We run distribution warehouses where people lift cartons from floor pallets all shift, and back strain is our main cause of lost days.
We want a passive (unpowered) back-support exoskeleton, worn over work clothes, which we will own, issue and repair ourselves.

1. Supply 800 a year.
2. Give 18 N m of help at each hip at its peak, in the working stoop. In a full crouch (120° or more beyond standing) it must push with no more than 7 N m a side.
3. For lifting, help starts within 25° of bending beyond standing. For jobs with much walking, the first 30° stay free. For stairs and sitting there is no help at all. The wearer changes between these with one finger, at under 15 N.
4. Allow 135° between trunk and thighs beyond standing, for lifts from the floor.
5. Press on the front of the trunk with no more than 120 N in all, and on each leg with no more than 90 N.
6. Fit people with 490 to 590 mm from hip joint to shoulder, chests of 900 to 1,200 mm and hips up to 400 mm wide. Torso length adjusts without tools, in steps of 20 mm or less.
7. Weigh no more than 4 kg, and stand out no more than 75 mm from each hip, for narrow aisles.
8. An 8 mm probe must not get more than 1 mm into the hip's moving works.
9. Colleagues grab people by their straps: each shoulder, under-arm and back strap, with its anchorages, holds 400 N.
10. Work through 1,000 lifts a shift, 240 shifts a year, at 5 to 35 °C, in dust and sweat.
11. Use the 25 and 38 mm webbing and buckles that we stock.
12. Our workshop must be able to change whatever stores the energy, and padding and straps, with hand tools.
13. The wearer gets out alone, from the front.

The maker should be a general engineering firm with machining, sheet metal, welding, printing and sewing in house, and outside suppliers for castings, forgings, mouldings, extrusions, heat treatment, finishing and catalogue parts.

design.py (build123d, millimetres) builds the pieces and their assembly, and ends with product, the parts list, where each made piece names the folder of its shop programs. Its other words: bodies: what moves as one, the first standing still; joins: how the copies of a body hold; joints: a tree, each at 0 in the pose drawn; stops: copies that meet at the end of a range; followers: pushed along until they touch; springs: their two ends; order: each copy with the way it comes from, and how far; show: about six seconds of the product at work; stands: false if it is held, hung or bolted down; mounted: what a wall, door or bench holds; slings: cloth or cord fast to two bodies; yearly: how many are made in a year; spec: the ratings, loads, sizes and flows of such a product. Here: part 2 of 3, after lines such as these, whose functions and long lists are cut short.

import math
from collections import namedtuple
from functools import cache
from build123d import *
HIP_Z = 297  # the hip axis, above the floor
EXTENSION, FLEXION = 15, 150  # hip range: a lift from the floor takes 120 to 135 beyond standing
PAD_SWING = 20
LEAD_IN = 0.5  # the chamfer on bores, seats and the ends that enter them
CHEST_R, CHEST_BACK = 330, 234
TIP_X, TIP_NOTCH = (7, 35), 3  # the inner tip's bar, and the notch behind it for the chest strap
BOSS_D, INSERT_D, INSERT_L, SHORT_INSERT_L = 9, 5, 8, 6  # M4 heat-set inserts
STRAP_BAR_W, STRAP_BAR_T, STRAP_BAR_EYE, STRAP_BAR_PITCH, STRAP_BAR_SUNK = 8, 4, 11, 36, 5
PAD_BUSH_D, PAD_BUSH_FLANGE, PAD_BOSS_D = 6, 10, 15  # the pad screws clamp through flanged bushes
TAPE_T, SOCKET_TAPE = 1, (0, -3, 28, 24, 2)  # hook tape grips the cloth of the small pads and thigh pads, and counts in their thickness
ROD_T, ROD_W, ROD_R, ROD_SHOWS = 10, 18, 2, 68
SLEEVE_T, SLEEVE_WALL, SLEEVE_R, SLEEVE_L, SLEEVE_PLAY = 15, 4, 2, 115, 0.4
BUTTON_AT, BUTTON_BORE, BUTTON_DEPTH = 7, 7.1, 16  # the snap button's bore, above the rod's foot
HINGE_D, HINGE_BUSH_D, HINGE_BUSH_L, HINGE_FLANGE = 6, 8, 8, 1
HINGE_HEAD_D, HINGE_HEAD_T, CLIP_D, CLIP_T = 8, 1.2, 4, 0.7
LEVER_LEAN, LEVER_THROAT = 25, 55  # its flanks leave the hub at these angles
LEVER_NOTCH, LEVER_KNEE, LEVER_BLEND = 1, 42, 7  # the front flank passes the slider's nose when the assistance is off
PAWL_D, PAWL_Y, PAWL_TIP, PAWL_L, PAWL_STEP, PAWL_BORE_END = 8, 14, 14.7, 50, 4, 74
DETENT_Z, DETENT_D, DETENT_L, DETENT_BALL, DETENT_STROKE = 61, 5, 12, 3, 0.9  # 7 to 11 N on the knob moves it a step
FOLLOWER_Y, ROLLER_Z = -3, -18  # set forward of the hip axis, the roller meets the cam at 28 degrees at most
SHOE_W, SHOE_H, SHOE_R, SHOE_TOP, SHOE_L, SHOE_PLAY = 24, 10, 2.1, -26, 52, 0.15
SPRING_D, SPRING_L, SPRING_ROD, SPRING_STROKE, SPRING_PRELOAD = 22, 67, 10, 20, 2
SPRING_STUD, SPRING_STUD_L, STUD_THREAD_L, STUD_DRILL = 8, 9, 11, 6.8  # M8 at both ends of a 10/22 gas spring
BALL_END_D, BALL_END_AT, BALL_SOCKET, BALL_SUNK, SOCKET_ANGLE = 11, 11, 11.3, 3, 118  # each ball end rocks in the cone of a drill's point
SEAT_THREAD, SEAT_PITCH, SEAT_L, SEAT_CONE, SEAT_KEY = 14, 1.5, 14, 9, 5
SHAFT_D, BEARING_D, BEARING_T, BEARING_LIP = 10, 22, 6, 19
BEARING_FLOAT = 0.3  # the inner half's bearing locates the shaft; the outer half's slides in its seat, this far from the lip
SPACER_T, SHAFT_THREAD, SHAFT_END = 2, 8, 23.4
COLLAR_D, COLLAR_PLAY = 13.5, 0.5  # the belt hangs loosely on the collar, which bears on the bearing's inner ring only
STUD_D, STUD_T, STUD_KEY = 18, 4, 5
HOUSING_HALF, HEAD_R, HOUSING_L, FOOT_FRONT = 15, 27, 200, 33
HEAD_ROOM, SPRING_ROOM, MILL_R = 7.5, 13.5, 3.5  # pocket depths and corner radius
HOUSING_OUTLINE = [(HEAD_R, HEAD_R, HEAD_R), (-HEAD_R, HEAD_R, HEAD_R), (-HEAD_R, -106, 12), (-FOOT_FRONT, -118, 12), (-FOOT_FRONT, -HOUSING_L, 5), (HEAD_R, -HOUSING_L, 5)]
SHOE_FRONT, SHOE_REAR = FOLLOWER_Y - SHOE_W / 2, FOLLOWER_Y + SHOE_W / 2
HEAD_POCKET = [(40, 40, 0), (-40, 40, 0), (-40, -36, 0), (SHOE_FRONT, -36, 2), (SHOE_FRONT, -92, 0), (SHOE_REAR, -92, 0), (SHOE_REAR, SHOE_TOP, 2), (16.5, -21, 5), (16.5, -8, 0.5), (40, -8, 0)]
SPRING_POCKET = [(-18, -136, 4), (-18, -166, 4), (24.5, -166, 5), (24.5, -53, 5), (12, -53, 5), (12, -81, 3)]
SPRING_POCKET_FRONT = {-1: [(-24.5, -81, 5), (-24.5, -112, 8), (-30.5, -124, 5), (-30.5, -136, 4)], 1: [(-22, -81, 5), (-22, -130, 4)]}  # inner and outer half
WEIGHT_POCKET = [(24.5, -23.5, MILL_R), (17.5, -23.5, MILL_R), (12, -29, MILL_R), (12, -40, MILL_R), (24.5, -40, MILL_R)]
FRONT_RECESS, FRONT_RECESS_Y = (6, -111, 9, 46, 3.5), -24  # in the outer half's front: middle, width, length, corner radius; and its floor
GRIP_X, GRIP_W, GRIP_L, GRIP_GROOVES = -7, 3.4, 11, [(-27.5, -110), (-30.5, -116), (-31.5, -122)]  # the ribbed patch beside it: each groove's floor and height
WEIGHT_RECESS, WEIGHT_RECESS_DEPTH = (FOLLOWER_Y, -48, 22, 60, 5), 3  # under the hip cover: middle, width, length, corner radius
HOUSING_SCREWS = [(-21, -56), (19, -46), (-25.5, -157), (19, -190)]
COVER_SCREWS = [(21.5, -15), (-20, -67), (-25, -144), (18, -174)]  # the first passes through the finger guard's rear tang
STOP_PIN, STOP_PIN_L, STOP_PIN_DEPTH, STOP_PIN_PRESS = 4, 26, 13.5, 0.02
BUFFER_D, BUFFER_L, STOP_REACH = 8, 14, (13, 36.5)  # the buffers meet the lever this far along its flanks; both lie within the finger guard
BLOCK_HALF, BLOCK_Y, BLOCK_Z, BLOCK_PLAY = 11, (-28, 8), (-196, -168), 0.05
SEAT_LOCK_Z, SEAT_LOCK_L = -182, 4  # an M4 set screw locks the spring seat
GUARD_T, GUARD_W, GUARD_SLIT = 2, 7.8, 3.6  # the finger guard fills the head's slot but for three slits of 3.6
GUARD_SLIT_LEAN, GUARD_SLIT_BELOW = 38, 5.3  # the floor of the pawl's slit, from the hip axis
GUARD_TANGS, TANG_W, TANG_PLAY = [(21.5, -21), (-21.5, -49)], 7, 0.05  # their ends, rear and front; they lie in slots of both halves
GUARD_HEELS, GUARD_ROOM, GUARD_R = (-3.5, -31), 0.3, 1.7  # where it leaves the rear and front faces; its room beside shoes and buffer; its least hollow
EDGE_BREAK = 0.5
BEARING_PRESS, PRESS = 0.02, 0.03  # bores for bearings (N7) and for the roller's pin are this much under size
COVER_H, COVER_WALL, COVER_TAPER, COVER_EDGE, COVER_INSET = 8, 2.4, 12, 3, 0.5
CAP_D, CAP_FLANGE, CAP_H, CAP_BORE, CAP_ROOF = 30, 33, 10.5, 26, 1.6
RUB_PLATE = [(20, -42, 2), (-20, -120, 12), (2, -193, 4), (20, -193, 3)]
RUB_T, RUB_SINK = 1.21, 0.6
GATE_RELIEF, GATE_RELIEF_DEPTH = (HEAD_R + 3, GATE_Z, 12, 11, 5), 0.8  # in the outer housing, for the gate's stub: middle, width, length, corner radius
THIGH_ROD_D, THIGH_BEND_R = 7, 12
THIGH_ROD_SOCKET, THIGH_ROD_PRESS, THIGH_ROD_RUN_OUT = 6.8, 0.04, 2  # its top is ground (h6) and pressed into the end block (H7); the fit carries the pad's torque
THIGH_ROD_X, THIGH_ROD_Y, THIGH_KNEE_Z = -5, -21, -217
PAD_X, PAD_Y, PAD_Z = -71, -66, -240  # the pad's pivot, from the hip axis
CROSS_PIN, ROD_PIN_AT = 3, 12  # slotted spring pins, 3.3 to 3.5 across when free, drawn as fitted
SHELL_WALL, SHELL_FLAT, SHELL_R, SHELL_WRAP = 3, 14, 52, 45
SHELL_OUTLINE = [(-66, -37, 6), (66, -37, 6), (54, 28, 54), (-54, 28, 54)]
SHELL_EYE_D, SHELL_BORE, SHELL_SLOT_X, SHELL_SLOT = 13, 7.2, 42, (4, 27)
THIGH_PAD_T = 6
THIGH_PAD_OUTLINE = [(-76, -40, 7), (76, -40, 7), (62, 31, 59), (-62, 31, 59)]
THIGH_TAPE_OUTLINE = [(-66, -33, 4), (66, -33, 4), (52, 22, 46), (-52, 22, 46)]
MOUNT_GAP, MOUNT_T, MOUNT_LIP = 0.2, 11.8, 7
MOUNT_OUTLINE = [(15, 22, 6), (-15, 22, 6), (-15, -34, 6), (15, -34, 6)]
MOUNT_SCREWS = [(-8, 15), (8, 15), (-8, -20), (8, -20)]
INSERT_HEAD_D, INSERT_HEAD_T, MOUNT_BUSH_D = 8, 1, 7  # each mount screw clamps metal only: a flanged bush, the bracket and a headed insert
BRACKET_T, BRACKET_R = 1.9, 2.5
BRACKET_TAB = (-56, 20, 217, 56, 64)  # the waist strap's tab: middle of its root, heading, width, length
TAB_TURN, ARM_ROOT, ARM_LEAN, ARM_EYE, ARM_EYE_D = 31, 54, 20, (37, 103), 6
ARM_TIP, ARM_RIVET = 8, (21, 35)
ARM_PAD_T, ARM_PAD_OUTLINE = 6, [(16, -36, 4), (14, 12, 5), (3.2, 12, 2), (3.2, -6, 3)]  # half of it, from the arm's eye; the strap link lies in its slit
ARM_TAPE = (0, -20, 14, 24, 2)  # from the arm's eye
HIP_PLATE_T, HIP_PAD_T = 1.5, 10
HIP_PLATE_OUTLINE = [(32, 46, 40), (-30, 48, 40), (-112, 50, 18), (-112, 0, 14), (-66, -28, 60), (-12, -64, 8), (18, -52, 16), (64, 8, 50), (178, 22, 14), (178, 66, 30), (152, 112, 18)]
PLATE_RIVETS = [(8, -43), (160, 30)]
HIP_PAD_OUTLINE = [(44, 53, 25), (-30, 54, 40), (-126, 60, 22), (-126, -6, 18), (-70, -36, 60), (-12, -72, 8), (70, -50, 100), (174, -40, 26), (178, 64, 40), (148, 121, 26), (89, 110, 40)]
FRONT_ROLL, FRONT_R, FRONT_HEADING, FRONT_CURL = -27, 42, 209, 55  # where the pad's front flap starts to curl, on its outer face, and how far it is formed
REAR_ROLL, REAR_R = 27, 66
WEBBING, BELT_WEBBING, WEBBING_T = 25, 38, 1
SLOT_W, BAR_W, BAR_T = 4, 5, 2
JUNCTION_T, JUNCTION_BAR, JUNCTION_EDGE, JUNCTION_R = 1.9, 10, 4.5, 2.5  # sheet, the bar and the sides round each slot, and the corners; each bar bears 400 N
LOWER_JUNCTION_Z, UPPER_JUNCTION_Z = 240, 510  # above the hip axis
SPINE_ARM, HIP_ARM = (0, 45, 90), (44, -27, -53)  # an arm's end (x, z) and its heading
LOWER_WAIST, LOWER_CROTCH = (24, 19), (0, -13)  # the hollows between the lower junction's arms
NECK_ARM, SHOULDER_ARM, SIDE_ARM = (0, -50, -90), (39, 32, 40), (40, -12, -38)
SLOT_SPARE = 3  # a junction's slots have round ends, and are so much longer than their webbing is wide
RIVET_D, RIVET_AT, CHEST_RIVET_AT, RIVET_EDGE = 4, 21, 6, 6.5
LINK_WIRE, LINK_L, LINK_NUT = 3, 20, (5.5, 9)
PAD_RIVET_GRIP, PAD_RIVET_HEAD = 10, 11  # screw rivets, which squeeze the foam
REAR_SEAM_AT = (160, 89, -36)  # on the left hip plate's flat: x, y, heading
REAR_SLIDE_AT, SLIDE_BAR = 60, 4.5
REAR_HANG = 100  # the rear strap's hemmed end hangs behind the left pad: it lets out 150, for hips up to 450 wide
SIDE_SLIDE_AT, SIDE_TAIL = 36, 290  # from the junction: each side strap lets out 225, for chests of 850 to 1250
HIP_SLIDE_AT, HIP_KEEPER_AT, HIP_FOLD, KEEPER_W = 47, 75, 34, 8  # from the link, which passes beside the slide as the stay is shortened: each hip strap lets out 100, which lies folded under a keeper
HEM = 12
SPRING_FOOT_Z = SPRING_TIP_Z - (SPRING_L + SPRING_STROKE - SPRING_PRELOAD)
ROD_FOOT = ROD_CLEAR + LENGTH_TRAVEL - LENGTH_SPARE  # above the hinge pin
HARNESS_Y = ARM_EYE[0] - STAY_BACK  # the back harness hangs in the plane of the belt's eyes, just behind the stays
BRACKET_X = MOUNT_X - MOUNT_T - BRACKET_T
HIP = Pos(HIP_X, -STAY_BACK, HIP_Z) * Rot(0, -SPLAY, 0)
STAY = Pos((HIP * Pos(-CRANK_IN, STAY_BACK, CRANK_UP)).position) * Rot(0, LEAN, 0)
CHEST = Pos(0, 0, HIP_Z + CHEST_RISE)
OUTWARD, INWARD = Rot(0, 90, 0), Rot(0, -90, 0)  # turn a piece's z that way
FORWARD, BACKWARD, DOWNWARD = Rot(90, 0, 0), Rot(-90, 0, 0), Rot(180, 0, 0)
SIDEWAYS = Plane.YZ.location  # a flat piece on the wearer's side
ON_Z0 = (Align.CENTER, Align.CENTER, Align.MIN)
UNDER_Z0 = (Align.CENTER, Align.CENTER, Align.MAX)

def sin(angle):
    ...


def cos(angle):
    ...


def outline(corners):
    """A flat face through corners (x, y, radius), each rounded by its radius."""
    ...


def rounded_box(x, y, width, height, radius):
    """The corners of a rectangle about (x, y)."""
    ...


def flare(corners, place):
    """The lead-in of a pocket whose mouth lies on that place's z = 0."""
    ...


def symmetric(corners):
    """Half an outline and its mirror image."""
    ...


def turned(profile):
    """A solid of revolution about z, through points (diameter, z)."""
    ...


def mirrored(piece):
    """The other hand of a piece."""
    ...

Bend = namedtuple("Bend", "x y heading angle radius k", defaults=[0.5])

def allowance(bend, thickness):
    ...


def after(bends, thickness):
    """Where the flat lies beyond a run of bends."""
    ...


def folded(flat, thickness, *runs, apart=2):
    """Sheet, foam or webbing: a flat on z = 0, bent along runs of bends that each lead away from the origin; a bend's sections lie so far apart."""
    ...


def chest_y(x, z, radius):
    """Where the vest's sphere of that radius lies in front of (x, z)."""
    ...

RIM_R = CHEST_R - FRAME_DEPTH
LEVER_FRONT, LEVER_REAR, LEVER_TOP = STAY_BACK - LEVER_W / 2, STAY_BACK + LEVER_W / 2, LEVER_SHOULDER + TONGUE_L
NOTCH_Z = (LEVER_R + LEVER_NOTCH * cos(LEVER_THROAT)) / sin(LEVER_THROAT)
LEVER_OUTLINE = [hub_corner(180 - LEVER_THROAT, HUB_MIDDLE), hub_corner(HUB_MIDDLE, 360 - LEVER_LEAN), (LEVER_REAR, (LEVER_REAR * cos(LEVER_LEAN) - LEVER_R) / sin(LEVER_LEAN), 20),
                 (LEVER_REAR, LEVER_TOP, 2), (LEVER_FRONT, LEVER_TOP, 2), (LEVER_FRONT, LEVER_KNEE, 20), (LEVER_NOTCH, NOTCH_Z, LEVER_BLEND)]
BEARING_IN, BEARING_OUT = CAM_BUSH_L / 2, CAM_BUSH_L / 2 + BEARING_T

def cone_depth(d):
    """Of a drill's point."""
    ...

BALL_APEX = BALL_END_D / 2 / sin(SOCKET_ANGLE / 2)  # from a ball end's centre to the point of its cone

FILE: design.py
def make_ball_end():
    """One on each stud, so that the gas spring takes no side load and no bending."""
    with BuildPart() as part:
        Cylinder(BALL_END_D / 2, BALL_END_AT, align=ON_Z0)
        with Locations((0, 0, BALL_END_AT)):
            Sphere(BALL_END_D / 2, arc_size1=0, align=ON_Z0)
        with Locations(DOWNWARD):
            Hole(SPRING_STUD / 2, STUD_THREAD_L)
            Hole(STUD_DRILL / 2, STUD_THREAD_L + 2)
    return part.part


SEAT_NECK = SEAT_THREAD - 1.6 * SEAT_PITCH
SEAT_PROFILE = [(SEAT_NECK, -SEAT_L), (SEAT_THREAD, 1.2 - SEAT_L), (SEAT_THREAD, -1.2), (SEAT_NECK, 0)]
SEAT_Z = SPRING_FOOT_Z - BALL_END_AT - BALL_APEX + cone_depth(SEAT_CONE)
KEY_HOLE, KEY_DEPTH = 5, 3.5


def key_socket(key):
    """A broached hexagon socket on its pilot hole, from z = 0 upward."""
    with BuildPart() as socket:
        with BuildSketch():
            RegularPolygon(key / 2 + 0.05, 6, major_radius=False)
        extrude(amount=KEY_DEPTH)
        Cylinder(key / 2 + 0.05, KEY_HOLE, align=ON_Z0)
    return socket.part


def make_spring_seat():
    """Screwed up from below once the housing is shut, it preloads the gas spring; backed off, it frees one that is up to 4 too long."""
    with BuildPart() as part:
        add(turned([(0, -SEAT_L), *SEAT_PROFILE, (SEAT_CONE, 0), (0, -cone_depth(SEAT_CONE))]))
        with Locations((0, 0, -SEAT_L)):
            add(key_socket(SEAT_KEY), mode=Mode.SUBTRACT)
    return part.part


def make_buffer():
    with BuildPart() as part:
        Cylinder(BUFFER_D / 2, BUFFER_L)
        Hole(STOP_PIN / 2)
    return part.part


# ---- Hip housing

def stop_at(flexion, through, lean, reach, side):
    """A stop pin's place (y, z) at that flexion, beside the lever's flank that runs through a point and leans back."""
    along, across = Vector(sin(lean), cos(lean)), Vector(cos(lean), -sin(lean))
    return tuple((along * reach + across * (across.dot(Vector(through)) + side * BUFFER_D / 2)).rotate(Axis.Z, flexion))[:2]


FRONT_LEAN = math.degrees(math.atan2(LEVER_FRONT - LEVER_NOTCH, LEVER_KNEE - NOTCH_Z))
STOP_PINS = [stop_at(-EXTENSION, LEVER_OUTLINE[2][:2], LEVER_LEAN, STOP_REACH[0], 1), stop_at(FLEXION, (LEVER_NOTCH, NOTCH_Z), FRONT_LEAN, STOP_REACH[1], -1)]
BLOCK_SIZE = (BLOCK_Y[1] - BLOCK_Y[0], BLOCK_Z[1] - BLOCK_Z[0])
BLOCK_MIDDLE = (sum(BLOCK_Y) / 2, sum(BLOCK_Z) / 2)
HOUSING_SCREW_SINK, COVER_SCREW_SINK = 7, 3.8
M4_DEPTH = 9.5
BEARING_SEAT, SEAT_DEPTH = {-1: BEARING_D - BEARING_PRESS, 1: BEARING_D + 0.02}, {-1: BEARING_OUT, 1: BEARING_OUT + BEARING_FLOAT}
STOP_PIN_HOLE = {-1: STOP_PIN - STOP_PIN_PRESS, 1: STOP_PIN + 0.02}
HOUSING_ROOMS = {  # outline and depth
    "room for lever and cam": (HEAD_POCKET, HEAD_ROOM),
    "shoe's seat": (rounded_box(FOLLOWER_Y, SHOE_TOP - SHOE_L / 2, SHOE_W, SHOE_L, SHOE_R), SHOE_H),
    "end block's seat": (rounded_box(*BLOCK_MIDDLE, *BLOCK_SIZE, MILL_R), BLOCK_HALF),
    "weight pocket": (WEIGHT_POCKET, SPRING_ROOM),
    "ball end's way": (rounded_box(FOLLOWER_Y, BLOCK_Z[1] + 2, SEAT_THREAD + 1, 13, MILL_R), SEAT_THREAD / 2 + 0.5),
    "spring seat's way": (rounded_box(FOLLOWER_Y, BLOCK_Z[0] - 2, SEAT_THREAD + 1, 13, MILL_R), SEAT_THREAD / 2 + 0.5),
    **{f"guard's {end} slot": (rounded_box(y, z + 11, TANG_W, 22, TANG_W / 2), GUARD_W / 2 + TANG_PLAY / 2) for end, (y, z) in zip(("rear", "front"), GUARD_TANGS)},
    "thigh rod's way": (rounded_box(THIGH_ROD_Y, BLOCK_Z[0] - 2, THIGH_ROD_D + 0.6, 13, MILL_R), THIGH_ROD_D / 2 + 0.3 - THIGH_ROD_X)}
FLARED_ROOMS = ("shoe's seat", "end block's seat")


def housing_rooms(way):
    """The thigh rod leaves through the inner half only."""
    rooms = {"gas spring's room": (SPRING_POCKET + SPRING_POCKET_FRONT[way], SPRING_ROOM), **HOUSING_ROOMS}
    return [(name, outline(corners), depth) for name, (corners, depth) in rooms.items() if way < 0 or name != "thigh rod's way"]


GUARD_SLIT_FLOOR = Rot(GUARD_SLIT_LEAN, 0, 0) * Pos(0, 0, -GUARD_SLIT_BELOW)
BUFFER_ROOM = BUFFER_D + 2 * GUARD_ROOM


def guard_outline():
    """An arch round the cam, on a foot under the rear buffer and a block round the front one."""
    def tang(y, z):
        half = (TANG_W - TANG_PLAY) / 2
        return [(y - half, z + TANG_PLAY / 2, half), (y + half, z + TANG_PLAY / 2, half)]

    rear, front = (tang(*end) for end in GUARD_TANGS)
    (rear_heel, front_heel), block, inside = GUARD_HEELS, SHOE_FRONT - GUARD_ROOM, HEAD_R - GUARD_T
    with BuildSketch() as sketch:
        add(outline([(HEAD_R, HEAD_R, HEAD_R), (-HEAD_R, HEAD_R, HEAD_R), (-HEAD_R, front_heel, 2), (front[0][0], front_heel - 4, MILL_R), *front, (front[1][0], front_heel - 4.5, GUARD_R),
                     (block, front_heel - 2, 2), (block, 0, 0), (rear[0][0], 0, 0), *rear, (rear[1][0], rear_heel - 4, MILL_R), (HEAD_R, rear_heel, 2)]))
        with BuildSketch(mode=Mode.SUBTRACT) as room:
            Circle(inside)
            with Locations((rear[0][0] - 1, rear_heel)):
                Rectangle(HEAD_R, HEAD_R, align=(Align.MIN, Align.MAX), mode=Mode.SUBTRACT)
            fillet(room.vertices().sort_by_distance((HEAD_R, rear_heel, 0))[0], GUARD_R)
    return sketch.sketch.face()


def make_finger_guard():
    """It fills the head's slot and encloses both stops: the lever's cheeks pass either side of it and the pawl's nose through its slit."""
    with BuildPart() as part:
        with BuildSketch(Plane.YZ):
            add(guard_outline())
            for place, d in ((STOP_PINS[1], BUFFER_ROOM), (COVER_SCREWS[0], 3.4)):
                with Locations(place):
                    Circle(d / 2, mode=Mode.SUBTRACT)
        extrude(amount=GUARD_W / 2, both=True)
        with Locations(GUARD_SLIT_FLOOR):
            Box(GUARD_SLIT, 4 * HEAD_R, 2 * HEAD_R, align=ON_Z0, mode=Mode.SUBTRACT)
    return part.part


def housing_half(way):
    """What both halves share; they meet at x = 0, and this one lies toward way * x."""
    with BuildPart() as part:
        with BuildSketch(Plane.YZ):
            add(outline(HOUSING_OUTLINE))
        extrude(amount=way * HOUSING_HALF)
        chamfer(part.faces().sort_by(Axis.X)[-(way > 0)].edges(), EDGE_BREAK)
        for _, shape, depth in housing_rooms(way):
            with BuildSketch(Plane.YZ):
                add(shape)
            extrude(amount=way * depth, mode=Mode.SUBTRACT)
        facing = INWARD if way > 0 else OUTWARD
        for name in FLARED_ROOMS:
            add(flare([(way * y, z, r) for y, z, r in HOUSING_ROOMS[name][0]], Plane((0, 0, 0), x_dir=(0, way, 0), z_dir=(-way, 0, 0)).location), mode=Mode.SUBTRACT)
        with Locations(Pos(way * HEAD_ROOM, 0, 0) * facing):  # the bearing's seat and its lip
            CounterSinkHole(BEARING_SEAT[way] / 2, BEARING_SEAT[way] / 2 + LEAD_IN, SEAT_DEPTH[way] - HEAD_ROOM, counter_sink_angle=90)
            Hole(BEARING_LIP / 2, HOUSING_HALF)
        with Locations(*[Pos(way * HEAD_ROOM, y, z) * facing for y, z in STOP_PINS]):
            CounterSinkHole(STOP_PIN_HOLE[way] / 2, STOP_PIN_HOLE[way] / 2 + LEAD_IN, STOP_PIN_DEPTH - HEAD_ROOM, counter_sink_angle=90)
        with BuildSketch(Plane.YZ):
            with Locations(*COVER_SCREWS):
                Circle(3.4 / 2)
        extrude(amount=way * HOUSING_HALF, mode=Mode.SUBTRACT)
    return part.part


def grip_groove(z):
    return outline(rounded_box(GRIP_X, z, GRIP_L, GRIP_W, GRIP_W / 2))


@cache
def make_left_inner_housing():
    with BuildPart() as part:
        add(housing_half(-1))
        with Locations(*[Pos(0, y, z) * OUTWARD for y, z in HOUSING_SCREWS]):
            Hole(4 / 2, M4_DEPTH)
            Hole(3.3 / 2, M4_DEPTH + 2)
        with Locations(*[Pos(-HOUSING_HALF, y, z) * INWARD for y, z in COVER_SCREWS]):
            Hole(6 / 2, COVER_SCREW_SINK)
        for floor, z in GRIP_GROOVES:
            with BuildSketch(Plane.XZ.offset(-floor)):
                add(grip_groove(z))
            extrude(amount=FOOT_FRONT, mode=Mode.SUBTRACT)
    return part.part


@cache
def make_left_outer_housing():
    with BuildPart() as part:
        add(housing_half(1))
        with Locations(*[Pos(HOUSING_HALF, y, z) * OUTWARD for y, z in HOUSING_SCREWS]):
            CounterBoreHole(4.5 / 2, 7.5 / 2, HOUSING_SCREW_SINK, HOUSING_HALF)
        with Locations(Pos(HOUSING_HALF, FOLLOWER_Y, SEAT_LOCK_Z) * OUTWARD):  # the seat's set screw goes in here
            Hole(4.5 / 2, HOUSING_HALF)
        with BuildSketch(Plane.YZ.offset(HOUSING_HALF)):
            add(outline(rounded_box(*WEIGHT_RECESS)))
        extrude(amount=-WEIGHT_RECESS_DEPTH, mode=Mode.SUBTRACT)
        with BuildSketch(Plane.YZ.offset(HOUSING_HALF)):  # the cover's gate stub lies in here, so that its rim seats flat
            add(outline(rounded_box(*GATE_RELIEF)))
        extrude(amount=-GATE_RELIEF_DEPTH, mode=Mode.SUBTRACT)
        with BuildSketch(Plane.XZ.offset(-FRONT_RECESS_Y)):
            add(outline(rounded_box(*FRONT_RECESS)))
        extrude(amount=FOOT_FRONT, mode=Mode.SUBTRACT)
    return part.part


def make_right_inner_housing():
    return mirrored(make_left_inner_housing())


def make_right_outer_housing():
    return mirrored(make_left_outer_housing())


BLOCK_OUTLINE = rounded_box(*BLOCK_MIDDLE, BLOCK_SIZE[0] - BLOCK_PLAY, BLOCK_SIZE[1] - BLOCK_PLAY, MILL_R + 0.5)
BLOCK_T, ROD_PIN_Z = 2 * BLOCK_HALF - BLOCK_PLAY, BLOCK_Z[1] - 1 - ROD_PIN_AT


@cache
def make_left_end_block():
    """Takes the gas spring's thrust and the thigh rod."""
    with BuildPart() as part:
        with BuildSketch(Plane.YZ):
            add(outline(BLOCK_OUTLINE))
            with Locations((THIGH_ROD_Y, ROD_PIN_Z)):
                Circle(CROSS_PIN / 2, mode=Mode.SUBTRACT)
        extrude(amount=BLOCK_T / 2, both=True)
        chamfer(part.edges().group_by(Axis.X)[0] + part.edges().group_by(Axis.X)[-1], LEAD_IN)
        with Locations(Pos(BLOCK_HALF, FOLLOWER_Y, SEAT_LOCK_Z) * OUTWARD):
            Hole(4 / 2, BLOCK_HALF)
        for x, y, d in ((0, FOLLOWER_Y, SEAT_THREAD), (THIGH_ROD_X, THIGH_ROD_Y, THIGH_ROD_SOCKET)):
            with Locations(Pos(x, y, BLOCK_Z[0] + BLOCK_PLAY / 2) * DOWNWARD):
                CounterSinkHole(d / 2, d / 2 + LEAD_IN, BLOCK_SIZE[1], counter_sink_angle=90)
    return part.part


def make_right_end_block():
    return mirrored(make_left_end_block())


@cache
def cover_body(inset=0):
    """The hip cover's outer form, from x = 0 outward; with an inset, the room inside it."""
    with BuildPart() as body:
        with BuildSketch(Plane.YZ):
            add(outline([(y, z, max(r, 8)) for y, z, r in HOUSING_OUTLINE]))
            offset(amount=-COVER_INSET - inset)
        extrude(amount=COVER_H - inset, taper=COVER_TAPER)
        fillet(body.faces().sort_by(Axis.X)[-1].edges(), COVER_EDGE - inset)
    return body.part


def cover_bosses():
    """For M3 inserts."""
    return [Pos(0, y, z) * OUTWARD * turned([(0, 0), (7.2, 0), (7.4, COVER_H - 1), (0, COVER_H - 1)]) for y, z in COVER_SCREWS]


def cover_pins():
    """The inserts' holes."""
    return [Solid.make_cylinder(4 / 2, COVER_H - COVER_WALL - 0.4, Plane((0, y, z), z_dir=(1, 0, 0))) for y, z in COVER_SCREWS]


def cover_windows():
    """The hole for the hub cap and the recess for the rub plate."""
    with BuildPart() as recess:
        with BuildSketch(Plane.YZ.offset(COVER_H - RUB_SINK)):
            add(outline(RUB_PLATE))
            offset(amount=0.2)
        extrude(amount=2 * RUB_SINK)
    return [Solid.make_cylinder(CAP_D / 2, COVER_H, Plane.YZ.offset(COVER_H - COVER_WALL)), recess.part]


@cache
def make_left_hip_cover():
    with BuildPart() as part:
        add(cover_bosses())
        add(cover_body(0.8), mode=Mode.INTERSECT)
        add(cover_body().cut(cover_body(COVER_WALL)))
        add(cover_pins(), mode=Mode.SUBTRACT)
        add(cover_windows(), mode=Mode.SUBTRACT)
    return part.part


def make_right_hip_cover():
    return mirrored(make_left_hip_cover())


def make_rub_plate():
    """Takes the scuffs of benches and door frames."""
    with BuildPart() as part:
        with BuildSketch(Plane.YZ):
            add(outline(RUB_PLATE))
        extrude(amount=RUB_T / 2, both=True)
    return part.part


CAP_STEP = COVER_H - COVER_WALL
CAP_PROFILE = [(CAP_FLANGE, 0), (CAP_FLANGE, CAP_STEP), (CAP_D - 0.3, CAP_STEP), (CAP_D - 0.3, CAP_H - 1), (CAP_D - 4, CAP_H)]


def make_hub_cap():
    """Covers the shaft's nut; its flange is trapped under the hip cover."""
    return turned([(CAP_BORE, 0), *CAP_PROFILE, (0, CAP_H), (0, CAP_H - CAP_ROOF), (CAP_BORE, CAP_H - CAP_ROOF)])


# ---- Thigh

THIGH_ROD_PATH = [(THIGH_ROD_X, THIGH_ROD_Y, BLOCK_Z[1] - 1), (THIGH_ROD_X, THIGH_ROD_Y, THIGH_KNEE_Z), (THIGH_ROD_X, PAD_Y, PAD_Z), (PAD_X - SHELL_FLAT - 1, PAD_Y, PAD_Z)]
THIGH_ROD_HOLES = [Pos(THIGH_ROD_X, THIGH_ROD_Y, ROD_PIN_Z) * OUTWARD, Pos(PAD_X, PAD_Y, PAD_Z) * FORWARD]
THIGH_ROD_SEAT = [*((THIGH_ROD_SOCKET + THIGH_ROD_PRESS, z) for z in BLOCK_Z[::-1]), (THIGH_ROD_D, BLOCK_Z[0] - THIGH_ROD_RUN_OUT)]  # diameter and height


@cache
def make_left_thigh_rod():
    with BuildPart() as part:
        with BuildLine() as path:
            FilletPolyline(*THIGH_ROD_PATH, radius=THIGH_BEND_R)
        with BuildSketch(Plane(THIGH_ROD_PATH[0])):
            Circle(THIGH_ROD_D / 2)
        sweep(path=path.wire())
        chamfer([face.edge() for face in part.faces().filter_by(GeomType.PLANE)], 0.5)
        with Locations((THIGH_ROD_X, THIGH_ROD_Y)):  # the ground seat and its run-out lie within the housing
            add(turned([*THIGH_ROD_SEAT, (2 * THIGH_ROD_D, THIGH_ROD_SEAT[-1][1]), (2 * THIGH_ROD_D, BLOCK_Z[1])]), mode=Mode.SUBTRACT)
        with Locations(*THIGH_ROD_HOLES):
            Cylinder(CROSS_PIN / 2, THIGH_ROD_D + 1, mode=Mode.SUBTRACT)
    return part.part


def make_right_thigh_rod():
    return mirrored(make_left_thigh_rod())


SHELL_BACK = SHELL_BORE / 2 + SHELL_WALL  # the shell's inner face, behind the rod


def behind_shell(ahead):
    """All that lies behind a surface so far in front of the thigh shell's inner face."""
    radius, y = SHELL_R + ahead, SHELL_BACK - ahead
    x = SHELL_FLAT + radius * sin(SHELL_WRAP / 2) / cos(SHELL_WRAP / 2)
    wing = [(x, y, radius), (x + 120 * cos(SHELL_WRAP), y + 120 * sin(SHELL_WRAP), 0)]
    return Solid.extrude(Pos(0, 0, -100) * outline(symmetric(wing)), (0, 0, 200))


@cache
def make_thigh_shell():
    with BuildPart() as part:
        with BuildSketch(Plane.XZ.offset(-40)):
            add(outline(SHELL_OUTLINE))
        extrude(amount=45, taper=1)
        add(behind_shell(SHELL_WALL), mode=Mode.INTERSECT)
        # the band of two ribs across its front
        with BuildPart(mode=Mode.PRIVATE) as band:
            with BuildSketch(Plane.XZ.offset(5)):
                with Locations((0, -SHELL_EYE_D / 2 - 2.5), (0, SHELL_EYE_D / 2 + 2.5)):
                    SlotOverall(2 * SHELL_SLOT_X - 12, 1.6)
            extrude(amount=-30, taper=-0.6)
            add(behind_shell(SHELL_WALL + 3), mode=Mode.INTERSECT)
        add(band.part)
        # the eye for the rod
        with BuildSketch(Plane.XZ.offset(-SHELL_BACK)):
            Rectangle(2 * SHELL_FLAT, SHELL_EYE_D + 0.4)
        extrude(amount=SHELL_BACK + SHELL_EYE_D / 2, taper=1)
        fillet(part.edges().filter_by(Axis.X).group_by(Axis.Y)[0], SHELL_EYE_D / 2 - 0.7)
        add(behind_shell(0), mode=Mode.SUBTRACT)
        with Locations(OUTWARD):
            Cylinder(SHELL_BORE / 2, 2 * SHELL_FLAT + 2, mode=Mode.SUBTRACT)
        with BuildSketch(Plane.YZ):  # the cross pin swings in this window
            root = CROSS_PIN / 2 / cos(PAD_SWING)
            flare = 8 * sin(PAD_SWING) / cos(PAD_SWING)
            Polygon((0, root), (-8, root + flare), (-8, -root - flare), (0, -root), align=None)
        extrude(amount=CROSS_PIN / 2 + 0.2, both=True, mode=Mode.SUBTRACT)
        with BuildSketch(Plane.XZ.offset(-30)):
            with Locations((-SHELL_SLOT_X, -8), (SHELL_SLOT_X, -8)):
                SlotOverall(SHELL_SLOT[1], SHELL_SLOT[0] - 0.6, rotation=90)
        extrude(amount=30, taper=-1, mode=Mode.SUBTRACT)
    return part.part


def thigh_pad_bends(thickness=THIGH_PAD_T - TAPE_T, outside=TAPE_T):
    """For a layer whose outer face lies so far inside the shell."""
    radius = SHELL_R - outside - thickness
    middle = SHELL_FLAT + math.radians(SHELL_WRAP) * (radius + thickness / 2) / 2
    return [Bend(middle, 0, 0, SHELL_WRAP, radius)], [Bend(-middle, 0, 180, SHELL_WRAP, radius)]


def thigh_pad_flat():
    return outline([(x, -y, r) for x, y, r in THIGH_PAD_OUTLINE])


def make_thigh_pad():
    return folded(thigh_pad_flat(), THIGH_PAD_T - TAPE_T, *thigh_pad_bends())


def make_thigh_tape():
    return folded(outline([(x, -y, r) for x, y, r in THIGH_TAPE_OUTLINE]), TAPE_T, *thigh_pad_bends(TAPE_T, 0))


# ---- Belt

BELT = HIP * Pos(BRACKET_X, 0, 0) * SIDEWAYS  # the bracket's inner face
STUD_ROOM, STUD_DEPTH = STUD_D + 0.5, MOUNT_T - MOUNT_LIP


def make_belt_mount():
    """It turns on the hip shaft's collar, between the shaft's head and the housing."""
    with BuildPart() as part:
        with BuildSketch():
            add(outline(MOUNT_OUTLINE))
        extrude(amount=MOUNT_T)
        with Locations(DOWNWARD):
            CounterBoreHole(COLLAR_D / 2, STUD_ROOM / 2, STUD_DEPTH, MOUNT_T)
        with Locations(*[Pos(x, y) * DOWNWARD for x, y in MOUNT_SCREWS]):
            CounterBoreHole(INSERT_D / 2, INSERT_HEAD_D / 2 + 0.1, INSERT_HEAD_T, MOUNT_T)
    return part.part


TAB = Pos(*BRACKET_TAB[:2]) * Rot(0, 0, BRACKET_TAB[2])
TAB_W, TAB_L = BRACKET_TAB[3:]
TAB_BEND = Bend(*BRACKET_TAB[:3], -TAB_TURN, BRACKET_R, 0.43)
ARM_BEND = Bend(ARM_EYE[0], ARM_ROOT, 90, -ARM_LEAN, BRACKET_R, 0.43)


def bracket_flat():
    def tab(x, y, radius):
        return *tuple((TAB * Pos(x, y)).position)[:2], radius

    x, y = ARM_EYE
    with BuildSketch() as flat:
        add(outline([(x + ARM_TIP, y + ARM_TIP, ARM_TIP), (x - ARM_TIP, y + ARM_TIP, ARM_TIP), (x - 22, ARM_ROOT - 14, 8), tab(-10, -TAB_W / 2, 6), tab(TAB_L, -TAB_W / 2, 4), tab(TAB_L, TAB_W / 2, 4),
                     tab(-8, TAB_W / 2, 4), (-13, -34, 6), (22, -34, 6), (x + 12, ARM_ROOT - 14, 30)]))
        with Locations(*[TAB * Pos(TAB_L - BAR_W - SLOT_W / 2 - k * (BAR_W + SLOT_W), 0) for k in (0, 1)]):
            RectangleRounded(SLOT_W, BELT_WEBBING + 2, 1, mode=Mode.SUBTRACT)
        with Locations(ARM_EYE):
            Circle(ARM_EYE_D / 2, mode=Mode.SUBTRACT)
        with Locations(ARM_RIVET):
            Circle(RIVET_D / 2, mode=Mode.SUBTRACT)
        with Locations(*MOUNT_SCREWS):
            Circle(4.5 / 2, mode=Mode.SUBTRACT)
    return flat.sketch.face()


@cache
def make_left_belt_bracket():
    return folded(bracket_flat(), BRACKET_T, [TAB_BEND], [ARM_BEND])


def make_right_belt_bracket():
    return mirrored(make_left_belt_bracket())


def arm_pad_flat():
    return outline(symmetric(ARM_PAD_OUTLINE))


def make_arm_pad():
    """It lines the bracket's arm and stands past its edges."""
    with BuildPart() as part:
        extrude(arm_pad_flat(), amount=ARM_PAD_T - TAPE_T)
    return part.part


def make_arm_tape():
    with BuildPart() as part:
        extrude(outline(rounded_box(*ARM_TAPE)), amount=TAPE_T)
    return part.part


def front_curl(thickness, outside):
    """The front flap's bend, for a layer whose outer face lies so far inside the hip plate's."""
    bend = Bend(0, 0, FRONT_HEADING, -FRONT_CURL, FRONT_R - outside - thickness)
    half = allowance(bend, thickness) / 2
    return bend._replace(x=FRONT_ROLL + half * cos(FRONT_HEADING), y=half * sin(FRONT_HEADING))


def hip_plate_flat():
    with BuildSketch() as flat:
        add(outline(HIP_PLATE_OUTLINE))
        with Locations(*MOUNT_SCREWS):
            Circle(MOUNT_BUSH_D / 2 + 0.1, mode=Mode.SUBTRACT)
        with Locations(*PLATE_RIVETS, ARM_RIVET):
            Circle(RIVET_D / 2, mode=Mode.SUBTRACT)
    return flat.sketch.face()


def rear_curl(thickness, radius):
    """The quarter turn from the hip to the small of the back."""
    bend = Bend(0, 0, 0, -90, radius)
    return bend._replace(x=REAR_ROLL + allowance(bend, thickness) / 2)


PLATE_CURL, PAD_CURL = rear_curl(HIP_PLATE_T, REAR_R + HIP_PAD_T), rear_curl(HIP_PAD_T, REAR_R)
HIP_PLATE_BENDS, HIP_PAD_BENDS = [[front_curl(HIP_PLATE_T, 0)], [PLATE_CURL]], [[front_curl(HIP_PAD_T, HIP_PLATE_T)], [PAD_CURL]]


@cache
def make_left_hip_plate():
    return folded(hip_plate_flat(), HIP_PLATE_T, *HIP_PLATE_BENDS, apart=1)


def make_right_hip_plate():
    return mirrored(make_left_hip_plate())

def hip_pad_flat():
    with BuildSketch() as flat:
        add(outline(HIP_PAD_OUTLINE))
        with Locations(*MOUNT_SCREWS, ARM_RIVET):  # their heads lie deep in the pad
            Circle(PAD_BUSH_FLANGE / 2 + 0.5, mode=Mode.SUBTRACT)
        with Locations(PLATE_RIVETS[0], (PLATE_RIVETS[1][0] - allowance(PLATE_CURL, HIP_PLATE_T) + allowance(PAD_CURL, HIP_PAD_T), PLATE_RIVETS[1][1])):
            Circle((RIVET_D + 1) / 2, mode=Mode.SUBTRACT)
    return flat.sketch.face()


@cache
def make_left_hip_pad():
    return folded(hip_pad_flat(), HIP_PAD_T, *HIP_PAD_BENDS, apart=1)


def make_right_hip_pad():
    return mirrored(make_left_hip_pad())


HIP_PLATE = BELT * Pos(0, 0, -HIP_PLATE_T)
HIP_PAD = HIP_PLATE * Pos(0, 0, -HIP_PAD_T)


# ---- Harness

def arm_end(arm, side=1):
    """The end of a junction's arm, with x along its strap."""
    x, z, heading = arm
    return Pos(side * x, z) * Rot(0, 0, heading if side > 0 else 180 - heading)


def junction_flat(arms, hollows=()):
    """Arms (end, side, webbing) counter-clockwise. Each keeps its width past its slot, and runs in to the hollow (x, z) after it or to where it meets the next."""
    def flank(arm, side, webbing, way, at=JUNCTION_BAR - BAR_W):
        place = arm_end(arm, side) * Pos(at, way * ((webbing + SLOT_SPARE) / 2 + JUNCTION_EDGE))
        return Axis(place.position, Plane(place).x_dir)

    corners, past = [], -BAR_W - SLOT_W - JUNCTION_EDGE
    for k, (arm, following) in enumerate(zip(arms, arms[1:] + arms[:1])):
        hollow = [flank(*arm, 1, past).position, Vector(hollows[k]), flank(*following, -1, past).position] if hollows else [flank(*arm, 1).intersect(flank(*following, -1))]
        corners += [(point.X, point.Y, JUNCTION_R) for point in (flank(*arm, -1).position, flank(*arm, 1).position, *hollow)]
    with BuildSketch() as flat:
        add(outline(corners))
        for arm, side, webbing in arms:
            with Locations(arm_end(arm, side) * Pos(-BAR_W - SLOT_W / 2, 0)):
                SlotOverall(webbing + SLOT_SPARE, SLOT_W, rotation=90, mode=Mode.SUBTRACT)
    return flat.sketch.face()


def lower_junction_flat():
    x, z = LOWER_WAIST
    return junction_flat([(HIP_ARM, 1, WEBBING), (SPINE_ARM, 1, BELT_WEBBING), (HIP_ARM, -1, WEBBING)], [(x, z), (-x, z), LOWER_CROTCH])


def upper_junction_flat():
    return junction_flat([(SIDE_ARM, 1, WEBBING), (SHOULDER_ARM, 1, WEBBING), (SHOULDER_ARM, -1, WEBBING), (SIDE_ARM, -1, WEBBING), (NECK_ARM, 1, BELT_WEBBING)])


def make_lower_junction():
    with BuildPart() as part:
        extrude(lower_junction_flat(), amount=JUNCTION_T)
    return part.part


def make_upper_junction():
    with BuildPart() as part:
        extrude(upper_junction_flat(), amount=JUNCTION_T)
    return part.part


LOWER_JUNCTION = Pos(0, HARNESS_Y + JUNCTION_T / 2, HIP_Z + LOWER_JUNCTION_Z) * FORWARD
UPPER_JUNCTION = Pos(0, HARNESS_Y + JUNCTION_T / 2, HIP_Z + UPPER_JUNCTION_Z) * FORWARD
ON_BAR = Pos(-BAR_W, 0, (JUNCTION_T + BAR_T) / 2 + 0.1)  # where a strap lies that loops round an arm's end

# A strap runs both ways from its origin, in rows of (straight, fold angle, fold radius, skew) and a last straight.
# Two rivets may close the loop behind, so far ahead of the origin.
Strap = namedtuple("Strap", "width behind ahead riveted", defaults=[None])
LAYER = WEBBING_T + 0.16


def loop(before=0, bar=JUNCTION_BAR, thick=BAR_T):
    """Rows round a bar that lies under the strap, and back onto the strap, where the lap is sewn, riveted or held by a slide."""
    return [(before, -180, thick / 2 + 0.1, 0), (bar + 1, -30, 1.5, 0), (2 * thick - 1, 30, 1.5, 0)]


def round_strap_bar(before):
    """Rows through the chest pad's slot, round a strap bar, and back onto the strap."""
    return [(before, 90, 1, 0), (STRAP_BAR_W - 1.5, 90, 1, 0), (4, 45, 1.5, 0), (10.2, -45, 1.5, 0)]


def hemmed(tail):
    """A free end, turned over and sewn so that it doesn't slip out of its buckle."""
    return [(tail, 188, 1, 0), HEM]


def cut_to(length, rows):
    """These rows, and the straight that is left of that length."""
    return [*rows, length - strap_run([*rows, 0], 1)[2]]


def strap_run(rows, way):
    """The bends of these rows, where each straight starts, and where the strap ends."""
    at, bends, starts = 0, [], [0]
    for straight, angle, radius, skew in rows[:-1]:
        bend = Bend(0, 0, skew + 90 - 90 * way, angle, radius)
        along = allowance(bend, WEBBING_T) / cos(skew)
        bends.append(bend._replace(x=way * (at + straight + along / 2)))
        at += straight + along
        starts.append(way * at)
    return bends, starts, way * (at + rows[-1])


def on_strap(strap, straight, along=0):
    """A place on a strap's underside, so far along one of the straights ahead."""
    bends, starts, _ = strap_run(strap.ahead, 1)
    return after(bends[:straight], WEBBING_T) * Pos(starts[straight] + along, 0)


def strap_bends(strap):
    return strap_run(strap.behind, -1)[0], strap_run(strap.ahead, 1)[0]


def strap_rivets(strap):
    return [Pos(strap.riveted, way * (strap.width / 2 - RIVET_EDGE), WEBBING_T) for way in (-1, 1)]


def strap_flat(strap):
    back, _, start = strap_run(strap.behind, -1)
    end = strap_run(strap.ahead, 1)[2]
    with BuildSketch() as flat:
        add(outline(rounded_box((start + end) / 2, 0, end - start, strap.width, 0)))
        if strap.riveted:
            with Locations(*[tuple((layer * rivet).position)[:2] for layer in (Location(), after(back, WEBBING_T).inverse()) for rivet in strap_rivets(strap)]):
                Circle(RIVET_D / 2, mode=Mode.SUBTRACT)
    return flat.sketch.face()


@cache
def webbing(name):
    return folded(strap_flat(STRAPS[name]), WEBBING_T, *strap_bends(STRAPS[name]))


def buckle_bar(width):
    """From a buckle's middle to the inner edge of its end bars."""
    return 0.7 * width + 9


ARM = BELT * after([ARM_BEND], BRACKET_T) * Pos(*ARM_EYE)  # on its inner face, at its eye
HIP_STRAP = LOWER_JUNCTION * arm_end(HIP_ARM) * ON_BAR
LINK = Plane((ARM * Pos(0, 0, BRACKET_T / 2)).position, x_dir=(cos(HIP_ARM[2]), 0, sin(HIP_ARM[2])), z_dir=(0, -1, 0)).location * Pos(0, 0, (BAR_T - LINK_WIRE) / 2)
HIP_L = (LINK.position - HIP_STRAP.position).length - LINK_L
SPINE_STRAP = LOWER_JUNCTION * arm_end(SPINE_ARM) * ON_BAR
SPINE_L = UPPER_JUNCTION_Z + NECK_ARM[1] - LOWER_JUNCTION_Z - SPINE_ARM[1] + 2 * BAR_W
SHOULDER_STRAP = UPPER_JUNCTION * arm_end(SHOULDER_ARM) * ON_BAR
SIDE_STRAP = UPPER_JUNCTION * arm_end(SIDE_ARM) * ON_BAR
CHEST_BUCKLE = CHEST * Pos(0, CHEST_BACK - CHEST_R - 6.5, 0) * FORWARD
CHEST_STRAP = CHEST * Pos(sum(TIP_X) / 2, chest_y(0, 0, RIM_R) - TIP_NOTCH + 0.1, 0) * BACKWARD
CHEST_LAP = CHEST_STRAP * Pos(13.5 + LAYER, 0, -17.5) * OUTWARD * Rot(0, 0, 180)  # the left strap's ends overlap in the frame's window
WAIST_STRAP = BELT * after([TAB_BEND], BRACKET_T) * TAB * Pos(TAB_L - BAR_W, 0, BRACKET_T + 0.15)
PLATE_BACK = HIP_PLATE * after([PLATE_CURL], HIP_PLATE_T) * Pos(0, 0, HIP_PLATE_T)  # in the flat's own x and y
REAR_STRAP = PLATE_BACK * Pos(*REAR_SEAM_AT[:2]) * Rot(0, 0, REAR_SEAM_AT[2])
REAR_TAIL = REAR_STRAP * Pos(0, 0, LAYER)  # the right strap's free end lies on the left strap

CHEST_LOOP = [(0, -90, 1.5, 0), (5 + LAYER, -90, 1.5, 0), (3.5, 90, 1.5, 0), (15.5, -90, 1.5, 0), (8.5, -90, 1.5, 0), (24.5, -90, 1.5, 0)]  # round the buckle's bar and the frame's tip
TIP_LOOP = [(12, -90, 1.5, 0), (8.5, -90, 1.5, 0), (24.5, -90, 1.5, 0), (10, -90, 1.5, 0)]  # round the frame's tip only
CHEST_TAIL = [(25, -90, 2.2, 0), (13, -90, 1.8, 0), (7.4, 180, 1.1, 0), (8, 40, 10, 0), (40, -25, 15, 0), (2, 9, RIM_R, 0), (2, -180, 1, 0), 16]  # round the buckle's bar: it lets out 120, and its loose end is drawn turned back
OVER_SHOULDER, SHOULDER_DROP = [(59, -20, 25, 66), (76, -147, 5, 18), (6, 23, 14, 20), (42, -72, 11, 10), (11, -67, 8, 30)], 57
UNDER_ARM = [(88, -44, 12, 54), (27, 111, 10, 21), (14, 23, 11, 43), *round_strap_bar(52), 26]
SIDE_LOOP = [*loop(), (38, 54, 15, 19), (18, -90, 15, -33)]
TO_BUCKLE = [(34, -24, 25, 25), (22, -54, 25, -29), (21, -180, 1.1, 0)]
STRAPS = {
    "spine": Strap(BELT_WEBBING, [*loop(), 40], [*loop(SPINE_L), 40], riveted=RIVET_AT),
    "shoulder": Strap(WEBBING, [*loop(), 13], [*OVER_SHOULDER, *round_strap_bar(SHOULDER_DROP), (46, -115, 4, 32), 118], riveted=RIVET_AT),
    "left side": Strap(WEBBING, cut_to(SIDE_TAIL, [*SIDE_LOOP, (18, -60, 15, -59), (31, 143, 1.5, -17)]), UNDER_ARM),
    "right side": Strap(WEBBING, cut_to(SIDE_TAIL, [*SIDE_LOOP, (126, -150, 1.5, -32)]), UNDER_ARM),
    "hip": Strap(WEBBING, [*loop(), 13], [*loop(HIP_L, BAR_W, LINK_WIRE), (HIP_SLIDE_AT + 4 + HIP_FOLD, 180, 1, 0), (HIP_FOLD, -180, 1, 0), HIP_FOLD], riveted=RIVET_AT),
    "left chest": Strap(WEBBING, [*CHEST_LOOP, 15.5], [14], riveted=CHEST_RIVET_AT),
    "right chest": Strap(WEBBING, [10], [*TIP_LOOP, *CHEST_TAIL]),
    "left waist": Strap(BELT_WEBBING, [*loop(bar=BAR_W), 12], [*TO_BUCKLE, (6, 180, 2.2, 0), (44, -180, 1.5, -45), *hemmed(60)]),
    "right waist": Strap(BELT_WEBBING, [*loop(bar=BAR_W), 12], [(36, -11, 12, 28), (35, -103, 12, -14), (15, 58, 12, -1), (9, -180, 1.1, 0), (48, 180, 1.5, -44), (22, 19, 30, 0), *hemmed(63)]),
    "left rear": Strap(BELT_WEBBING, [12], [*loop(REAR_SLIDE_AT + SLIDE_BAR / 2, SLIDE_BAR), 10]),
    "right rear": Strap(BELT_WEBBING, [(24, 180, 1.1, -27), *hemmed(REAR_HANG)], [(93, 180, 1.1, -47), (27, 12, 15, 0), (17, -12, 15, 0), 23]),
}
WAIST_BUCKLE = WAIST_STRAP * on_strap(STRAPS["left waist"], 2, TO_BUCKLE[2][0] + buckle_bar(BELT_WEBBING)) * Pos(0, 0, -1.1) * Rot(0, 0, 180)
HIP_RIVETS = [HIP_PLATE * Pos(*PLATE_RIVETS[0], HIP_PLATE_T), PLATE_BACK * Pos(*PLATE_RIVETS[1])]


def make_spine_strap():
    return webbing("spine")


def make_left_shoulder_strap():
    return webbing("shoulder")


def make_right_shoulder_strap():
    return mirrored(webbing("shoulder"))


def make_left_side_strap():
    return webbing("left side")


def make_right_side_strap():
    return mirrored(webbing("right side"))


def make_left_hip_strap():
    return webbing("hip")


def make_right_hip_strap():
    return mirrored(webbing("hip"))


def make_left_chest_strap():
    return webbing("left chest")


def make_right_chest_strap():
    return mirrored(webbing("right chest"))


def make_left_waist_strap():
    return webbing("left waist")


def make_right_waist_strap():
    return mirrored(webbing("right waist"))


def make_left_rear_strap():
    """Sewn round the middle bar of the rear slide."""
    return webbing("left rear")


def make_right_rear_strap():
    """Drawn through the rear slide, it sets the belt's depth."""
    return webbing("right rear")


# ---- Bought parts

def make_screw(d, length, head):
    """ISO 4762 "cap", ISO 7380 "button", ISO 10642 "sunk" or ISO 4026 "set"."""
    key, tip = {"cap": {3: 2.5, 4: 3}, "button": {3: 2, 4: 2.5}, "sunk": {4: 2.5}, "set": {4: 2}}[head][d], 0.12 * d
    crown = {"cap": [(d, 0), (1.5 * d + 1, 0), (1.5 * d + 1, 0.9 * d), (1.3 * d + 1, d)],
             "button": [(d, 0), (1.9 * d, 0), (1.9 * d, 0.08 * d), (1.7 * d, 0.22 * d), (1.3 * d, 0.42 * d), (0.8 * d, 0.55 * d)],
             "sunk": [(d, -0.62 * d), (2.24 * d, 0)], "set": [(d, 0)]}[head]
    top = crown[-1][1]
    with BuildPart() as part:
        add(turned([(0, -length), (d - 2 * tip, -length), (d, tip - length), *crown, (0, top)]))
        with BuildSketch(Plane.XY.offset(top)):
            RegularPolygon(key / 2, 6, major_radius=False)
        extrude(amount=-0.4 * d, mode=Mode.SUBTRACT)
    return part.part


def make_ring(bore, outside, height):
    """A washer, spacer or bearing ring, standing on z = 0."""
    with BuildPart() as part:
        Cylinder(outside / 2, height, align=ON_Z0)
        Hole(bore / 2)
    return part.part


def make_insert(d, length):
    return turned([(d, 0), (d + 1, 0), (d + 1, -length), (d, -length)])


def make_pin(d, length):
    with BuildPart() as part:
        Cylinder(d / 2, length, align=ON_Z0)
        chamfer(part.edges().filter_by(GeomType.CIRCLE), d / 10)
    return part.part


def make_shaft_nut():
    with BuildPart() as part:
        with BuildSketch():
            RegularPolygon(13 / 2, 6, major_radius=False)
        extrude(amount=6.8)
        add(turned([(SHAFT_THREAD, 0), (13, 0), (15.1, 0.8), (15.1, 6), (13, 6.8), (SHAFT_THREAD, 6.8)]), mode=Mode.INTERSECT)
    return part.part


def make_clip():
    with BuildPart() as part:
        with BuildSketch():
            Circle(9 / 2)
            Circle(CLIP_D / 2, mode=Mode.SUBTRACT)
            Rectangle(5, 0.84 * CLIP_D, align=(Align.MIN, Align.CENTER), mode=Mode.SUBTRACT)
        extrude(amount=CLIP_T)
    return part.part


def make_rivet(grip):
    with BuildPart() as part:
        with BuildSketch(Plane.XZ):
            with BuildLine():
                head, high = 1.75 * RIVET_D / 2, 0.6 * RIVET_D
                Polyline((head, 0), (RIVET_D / 2, 0), (RIVET_D / 2, -grip), (head, -grip))
                TangentArc((0, high), (head, 0), tangent=(1, 0))
                TangentArc((0, -grip - high), (head, -grip), tangent=(1, 0))
                Line((0, high), (0, -grip - high))
            make_face()
        revolve(axis=Axis.Z)
    return part.part


def make_pad_rivet():
    cap = [(RIVET_D, 0), (PAD_RIVET_HEAD, 0), (PAD_RIVET_HEAD, 0.6), (PAD_RIVET_HEAD - 3, 1.3), (0, 1.3)]
    return turned(cap + [(d, -PAD_RIVET_GRIP - z) for d, z in cap[::-1]])


def make_hinge_bush():
    return turned([(HINGE_D, HINGE_FLANGE), (12, HINGE_FLANGE), (12, 0), (HINGE_BUSH_D, 0), (HINGE_BUSH_D, HINGE_FLANGE - HINGE_BUSH_L), (HINGE_D, HINGE_FLANGE - HINGE_BUSH_L)])


def make_gas_spring_body():
    return turned([(0, -SPRING_STUD_L), (SPRING_STUD - 1, -SPRING_STUD_L), (SPRING_STUD, 0.5 - SPRING_STUD_L), (SPRING_STUD, 0), (SPRING_D - 1, 0), (SPRING_D, 0.5), (SPRING_D, SPRING_L - 1), (SPRING_D - 2, SPRING_L), (SPRING_ROD + 0.05, SPRING_L), (SPRING_ROD + 0.05, SPRING_L - 10),
                   (SPRING_D - 3, SPRING_L - 10), (SPRING_D - 3, 25), (0, 25)])


def make_gas_spring_rod():
    """From its shoulder down to the collar that stops it."""
    collar = -SPRING_STROKE - 10
    return turned([(0, SPRING_STUD_L), (SPRING_STUD - 1, SPRING_STUD_L), (SPRING_STUD, SPRING_STUD_L - 0.5), (SPRING_STUD, 0), (SPRING_ROD - 1, 0), (SPRING_ROD, -0.5),
                   (SPRING_ROD, collar), (SPRING_D - 3.1, collar), (SPRING_D - 3.1, collar - 4), (0, collar - 4)])


def make_spacer_bush(d, length):
    return turned([(4.3, 1), (PAD_BUSH_FLANGE, 1), (PAD_BUSH_FLANGE, 0), (d, 0), (d, -length), (4.3, -length)])


def make_headed_insert():
    return turned([(4, 0), (INSERT_HEAD_D, 0), (INSERT_HEAD_D, -INSERT_HEAD_T), (INSERT_D, -INSERT_HEAD_T), (INSERT_D, -INSERT_HEAD_T - INSERT_L), (4, -INSERT_HEAD_T - INSERT_L)])


def make_detent_body():
    """A ball plunger; its nose stands on z = 0."""
    with BuildPart() as part:
        Cylinder(DETENT_D / 2, DETENT_L, align=ON_Z0)
        Cylinder(DETENT_BALL / 2 + 0.03, 5, align=ON_Z0, mode=Mode.SUBTRACT)
        with Locations((0, 0, DETENT_L)):
            Box(DETENT_D + 1, 0.8, 1, align=UNDER_Z0, mode=Mode.SUBTRACT)
    return part.part


def make_detent_ball():
    with BuildPart() as part:
        Sphere(DETENT_BALL / 2)
    return part.part


def buckle_end(width, side):
    """The frame at one end of a side-release buckle: a slot, and the bar that the webbing goes round."""
    bar = buckle_bar(width)
    with BuildPart() as end:
        with BuildSketch(Plane.XY.offset(-3)):
            add(outline(rounded_box(side * (bar - 2), 0, 11, width + 7, 2.5)))
        extrude(amount=6)
        with Locations((side * (bar + 1), 0, 0)):
            Box(12, width + 1.5, 8, mode=Mode.SUBTRACT)
        with Locations((side * (bar + 1.5), 0, 0)):
            Box(3, width + 3, BAR_T)
    return end.part


def ladder_slots(width):
    """The belt's buckle has a second bar at each end."""
    return [Pos(side * (buckle_bar(width) - 11.5), 0, 0) * Box(3, width + 1.5, 20, mode=Mode.PRIVATE) for side in (-1, 1) if width == BELT_WEBBING]


def make_buckle_socket(width):
    mouth, root, half, high = -0.4 * width, buckle_bar(width) - 6, width / 2 + 4.5, 0.1 * width + 2
    with BuildPart() as part:
        with BuildSketch(Plane.XY.offset(-high)):
            add(outline([(mouth, -half, 2), (root, -half, 2), (root, half, 2), (mouth, half, 2)]))
        extrude(amount=2 * high)
        fillet(part.edges().group_by(Axis.Z)[-1], 1.5)
        with Locations((mouth, 0, 0)):
            Box(2 * (root - mouth - 2), 2 * half - 4, 2 * high - 3.6, mode=Mode.SUBTRACT)
        with Locations((0.15 * width, -half - 0.1 * width, 0), (0.15 * width, half + 0.1 * width, 0)):
            Cylinder(0.33 * width, 20, mode=Mode.SUBTRACT)
        add(buckle_end(width, 1))
        add(ladder_slots(width), mode=Mode.SUBTRACT)
    return part.part


def make_buckle_prongs(width):
    mouth, root, half, high = -0.4 * width, 6 - buckle_bar(width), width / 2 + 4.5, 0.1 * width + 2
    with BuildPart() as part:
        with BuildSketch(Plane.XY.offset(-high + 0.5)):
            add(outline([(root, -half + 1, 1), (mouth, -half + 1, 1), (mouth, half - 1, 1), (root, half - 1, 1)]))
        extrude(amount=2 * high - 1)
        with BuildSketch(Plane.XY.offset(2 - high)):
            for side in (-1, 1):
                add(outline([(mouth - 1, side * (half - 2.2), 0), (-0.13 * width, side * (half - 2.2), 0), (-0.13 * width, side * (half - 0.5), 0.5), (0.3 * width, side * (half - 1), 4),
                             (0.5 * width, side * (half - 6), 0.5), (0, side * (half - 5), 0), (mouth - 1, side * (half - 4.5), 0)]))
            add(outline(rounded_box(0, 0, 0.8 * width + 2, 0.2 * width, 0)))
        extrude(amount=2 * high - 4)
        add(buckle_end(width, -1))
        add(ladder_slots(width), mode=Mode.SUBTRACT)
    return part.part


def make_adjuster(width):
    """A three-bar slide; two layers of webbing lie on z = 0, over its middle bar and under the outer two."""
    over = LAYER + WEBBING_T
    with BuildPart() as part:
        with BuildSketch(Plane.XY.offset(-2.5)):
            RectangleRounded(0.4 * width + 13, width + 7, 3)
        extrude(amount=over + 5)
        with BuildSketch(Plane.XZ):
            Rectangle(60, 20)
            with Locations((0, -0.1 - BAR_T / 2)):
                RectangleRounded(SLIDE_BAR, BAR_T, 0.3, mode=Mode.SUBTRACT)
            with Locations((-0.2 * width - 4.5, over + 1.25), (0.2 * width + 4.5, over + 1.25)):
                RectangleRounded(4, 2.5, 0.8, mode=Mode.SUBTRACT)
        extrude(amount=width / 2 + 0.75, both=True, mode=Mode.SUBTRACT)
    return part.part


FOLD_T = LAYER + WEBBING_T + 2 * (2 + WEBBING_T)  # a hip strap with its folded tail


def make_strap_keeper():
    """A flat loop round a strap and its folded tail, which lie under z = 0."""
    with BuildPart() as part:
        with BuildSketch(Plane.YZ):
            with Locations((0, -FOLD_T / 2)):
                RectangleRounded(WEBBING + 3.4, FOLD_T + 2.4, 1.6)
                RectangleRounded(WEBBING + 1, FOLD_T, 0.4, mode=Mode.SUBTRACT)
        extrude(amount=KEEPER_W / 2, both=True)
    return part.part


def make_strap_link():
    """A triangular link, shut by a nut on one leg; its nose is at the origin and its bar lies toward +y."""
    half, nose, knee = WEBBING / 2 + 3, 4, LINK_L - 6
    with BuildPart() as part:
        path = outline([(-nose, 0, 3.5), (nose, 0, 3.5), (half, knee, 4), (half, LINK_L, 2.5), (-half, LINK_L, 2.5), (-half, knee, 4)]).outer_wire()
        with BuildSketch(Plane(path @ 0, z_dir=path % 0)):
            Circle(LINK_WIRE / 2)
        sweep(path=path)
        with BuildSketch(Plane((-(half + nose) / 2, knee / 2, 0), x_dir=(knee, half - nose, 0), z_dir=(nose - half, knee, 0))):
            RegularPolygon(LINK_NUT[0] / 2, 6, major_radius=False)
        extrude(amount=LINK_NUT[1] / 2, both=True)
    return part.part


# ---- Places, on the left side

ROD = STAY * Pos(0, 0, ROD_FOOT)
BUTTON = ROD * Pos(0, (ROD_W + SLEEVE_PLAY) / 2, BUTTON_AT) * BACKWARD
PAWL = HIP * Pos(0, PAWL_Y, 0)
MOUNT = BELT * Pos(0, 0, BRACKET_T)
MOUNT_BUSHES = [HIP_PLATE * Pos(x, y) * DOWNWARD for x, y in MOUNT_SCREWS]
STRUT = HIP * Pos(0, FOLLOWER_Y, 0)
ROLLER = STRUT * Pos(0, 0, ROLLER_Z)
BEARINGS = [HIP * way * Pos(0, 0, BEARING_IN) for way in (INWARD, OUTWARD)]
SHOES = [STRUT * Pos(0, 0, SHOE_TOP - SHOE_L / 2) * Rot(0, 0, turn) * Pos(-SHOE_H, 0, 0) * SIDEWAYS for turn in (0, 180)]
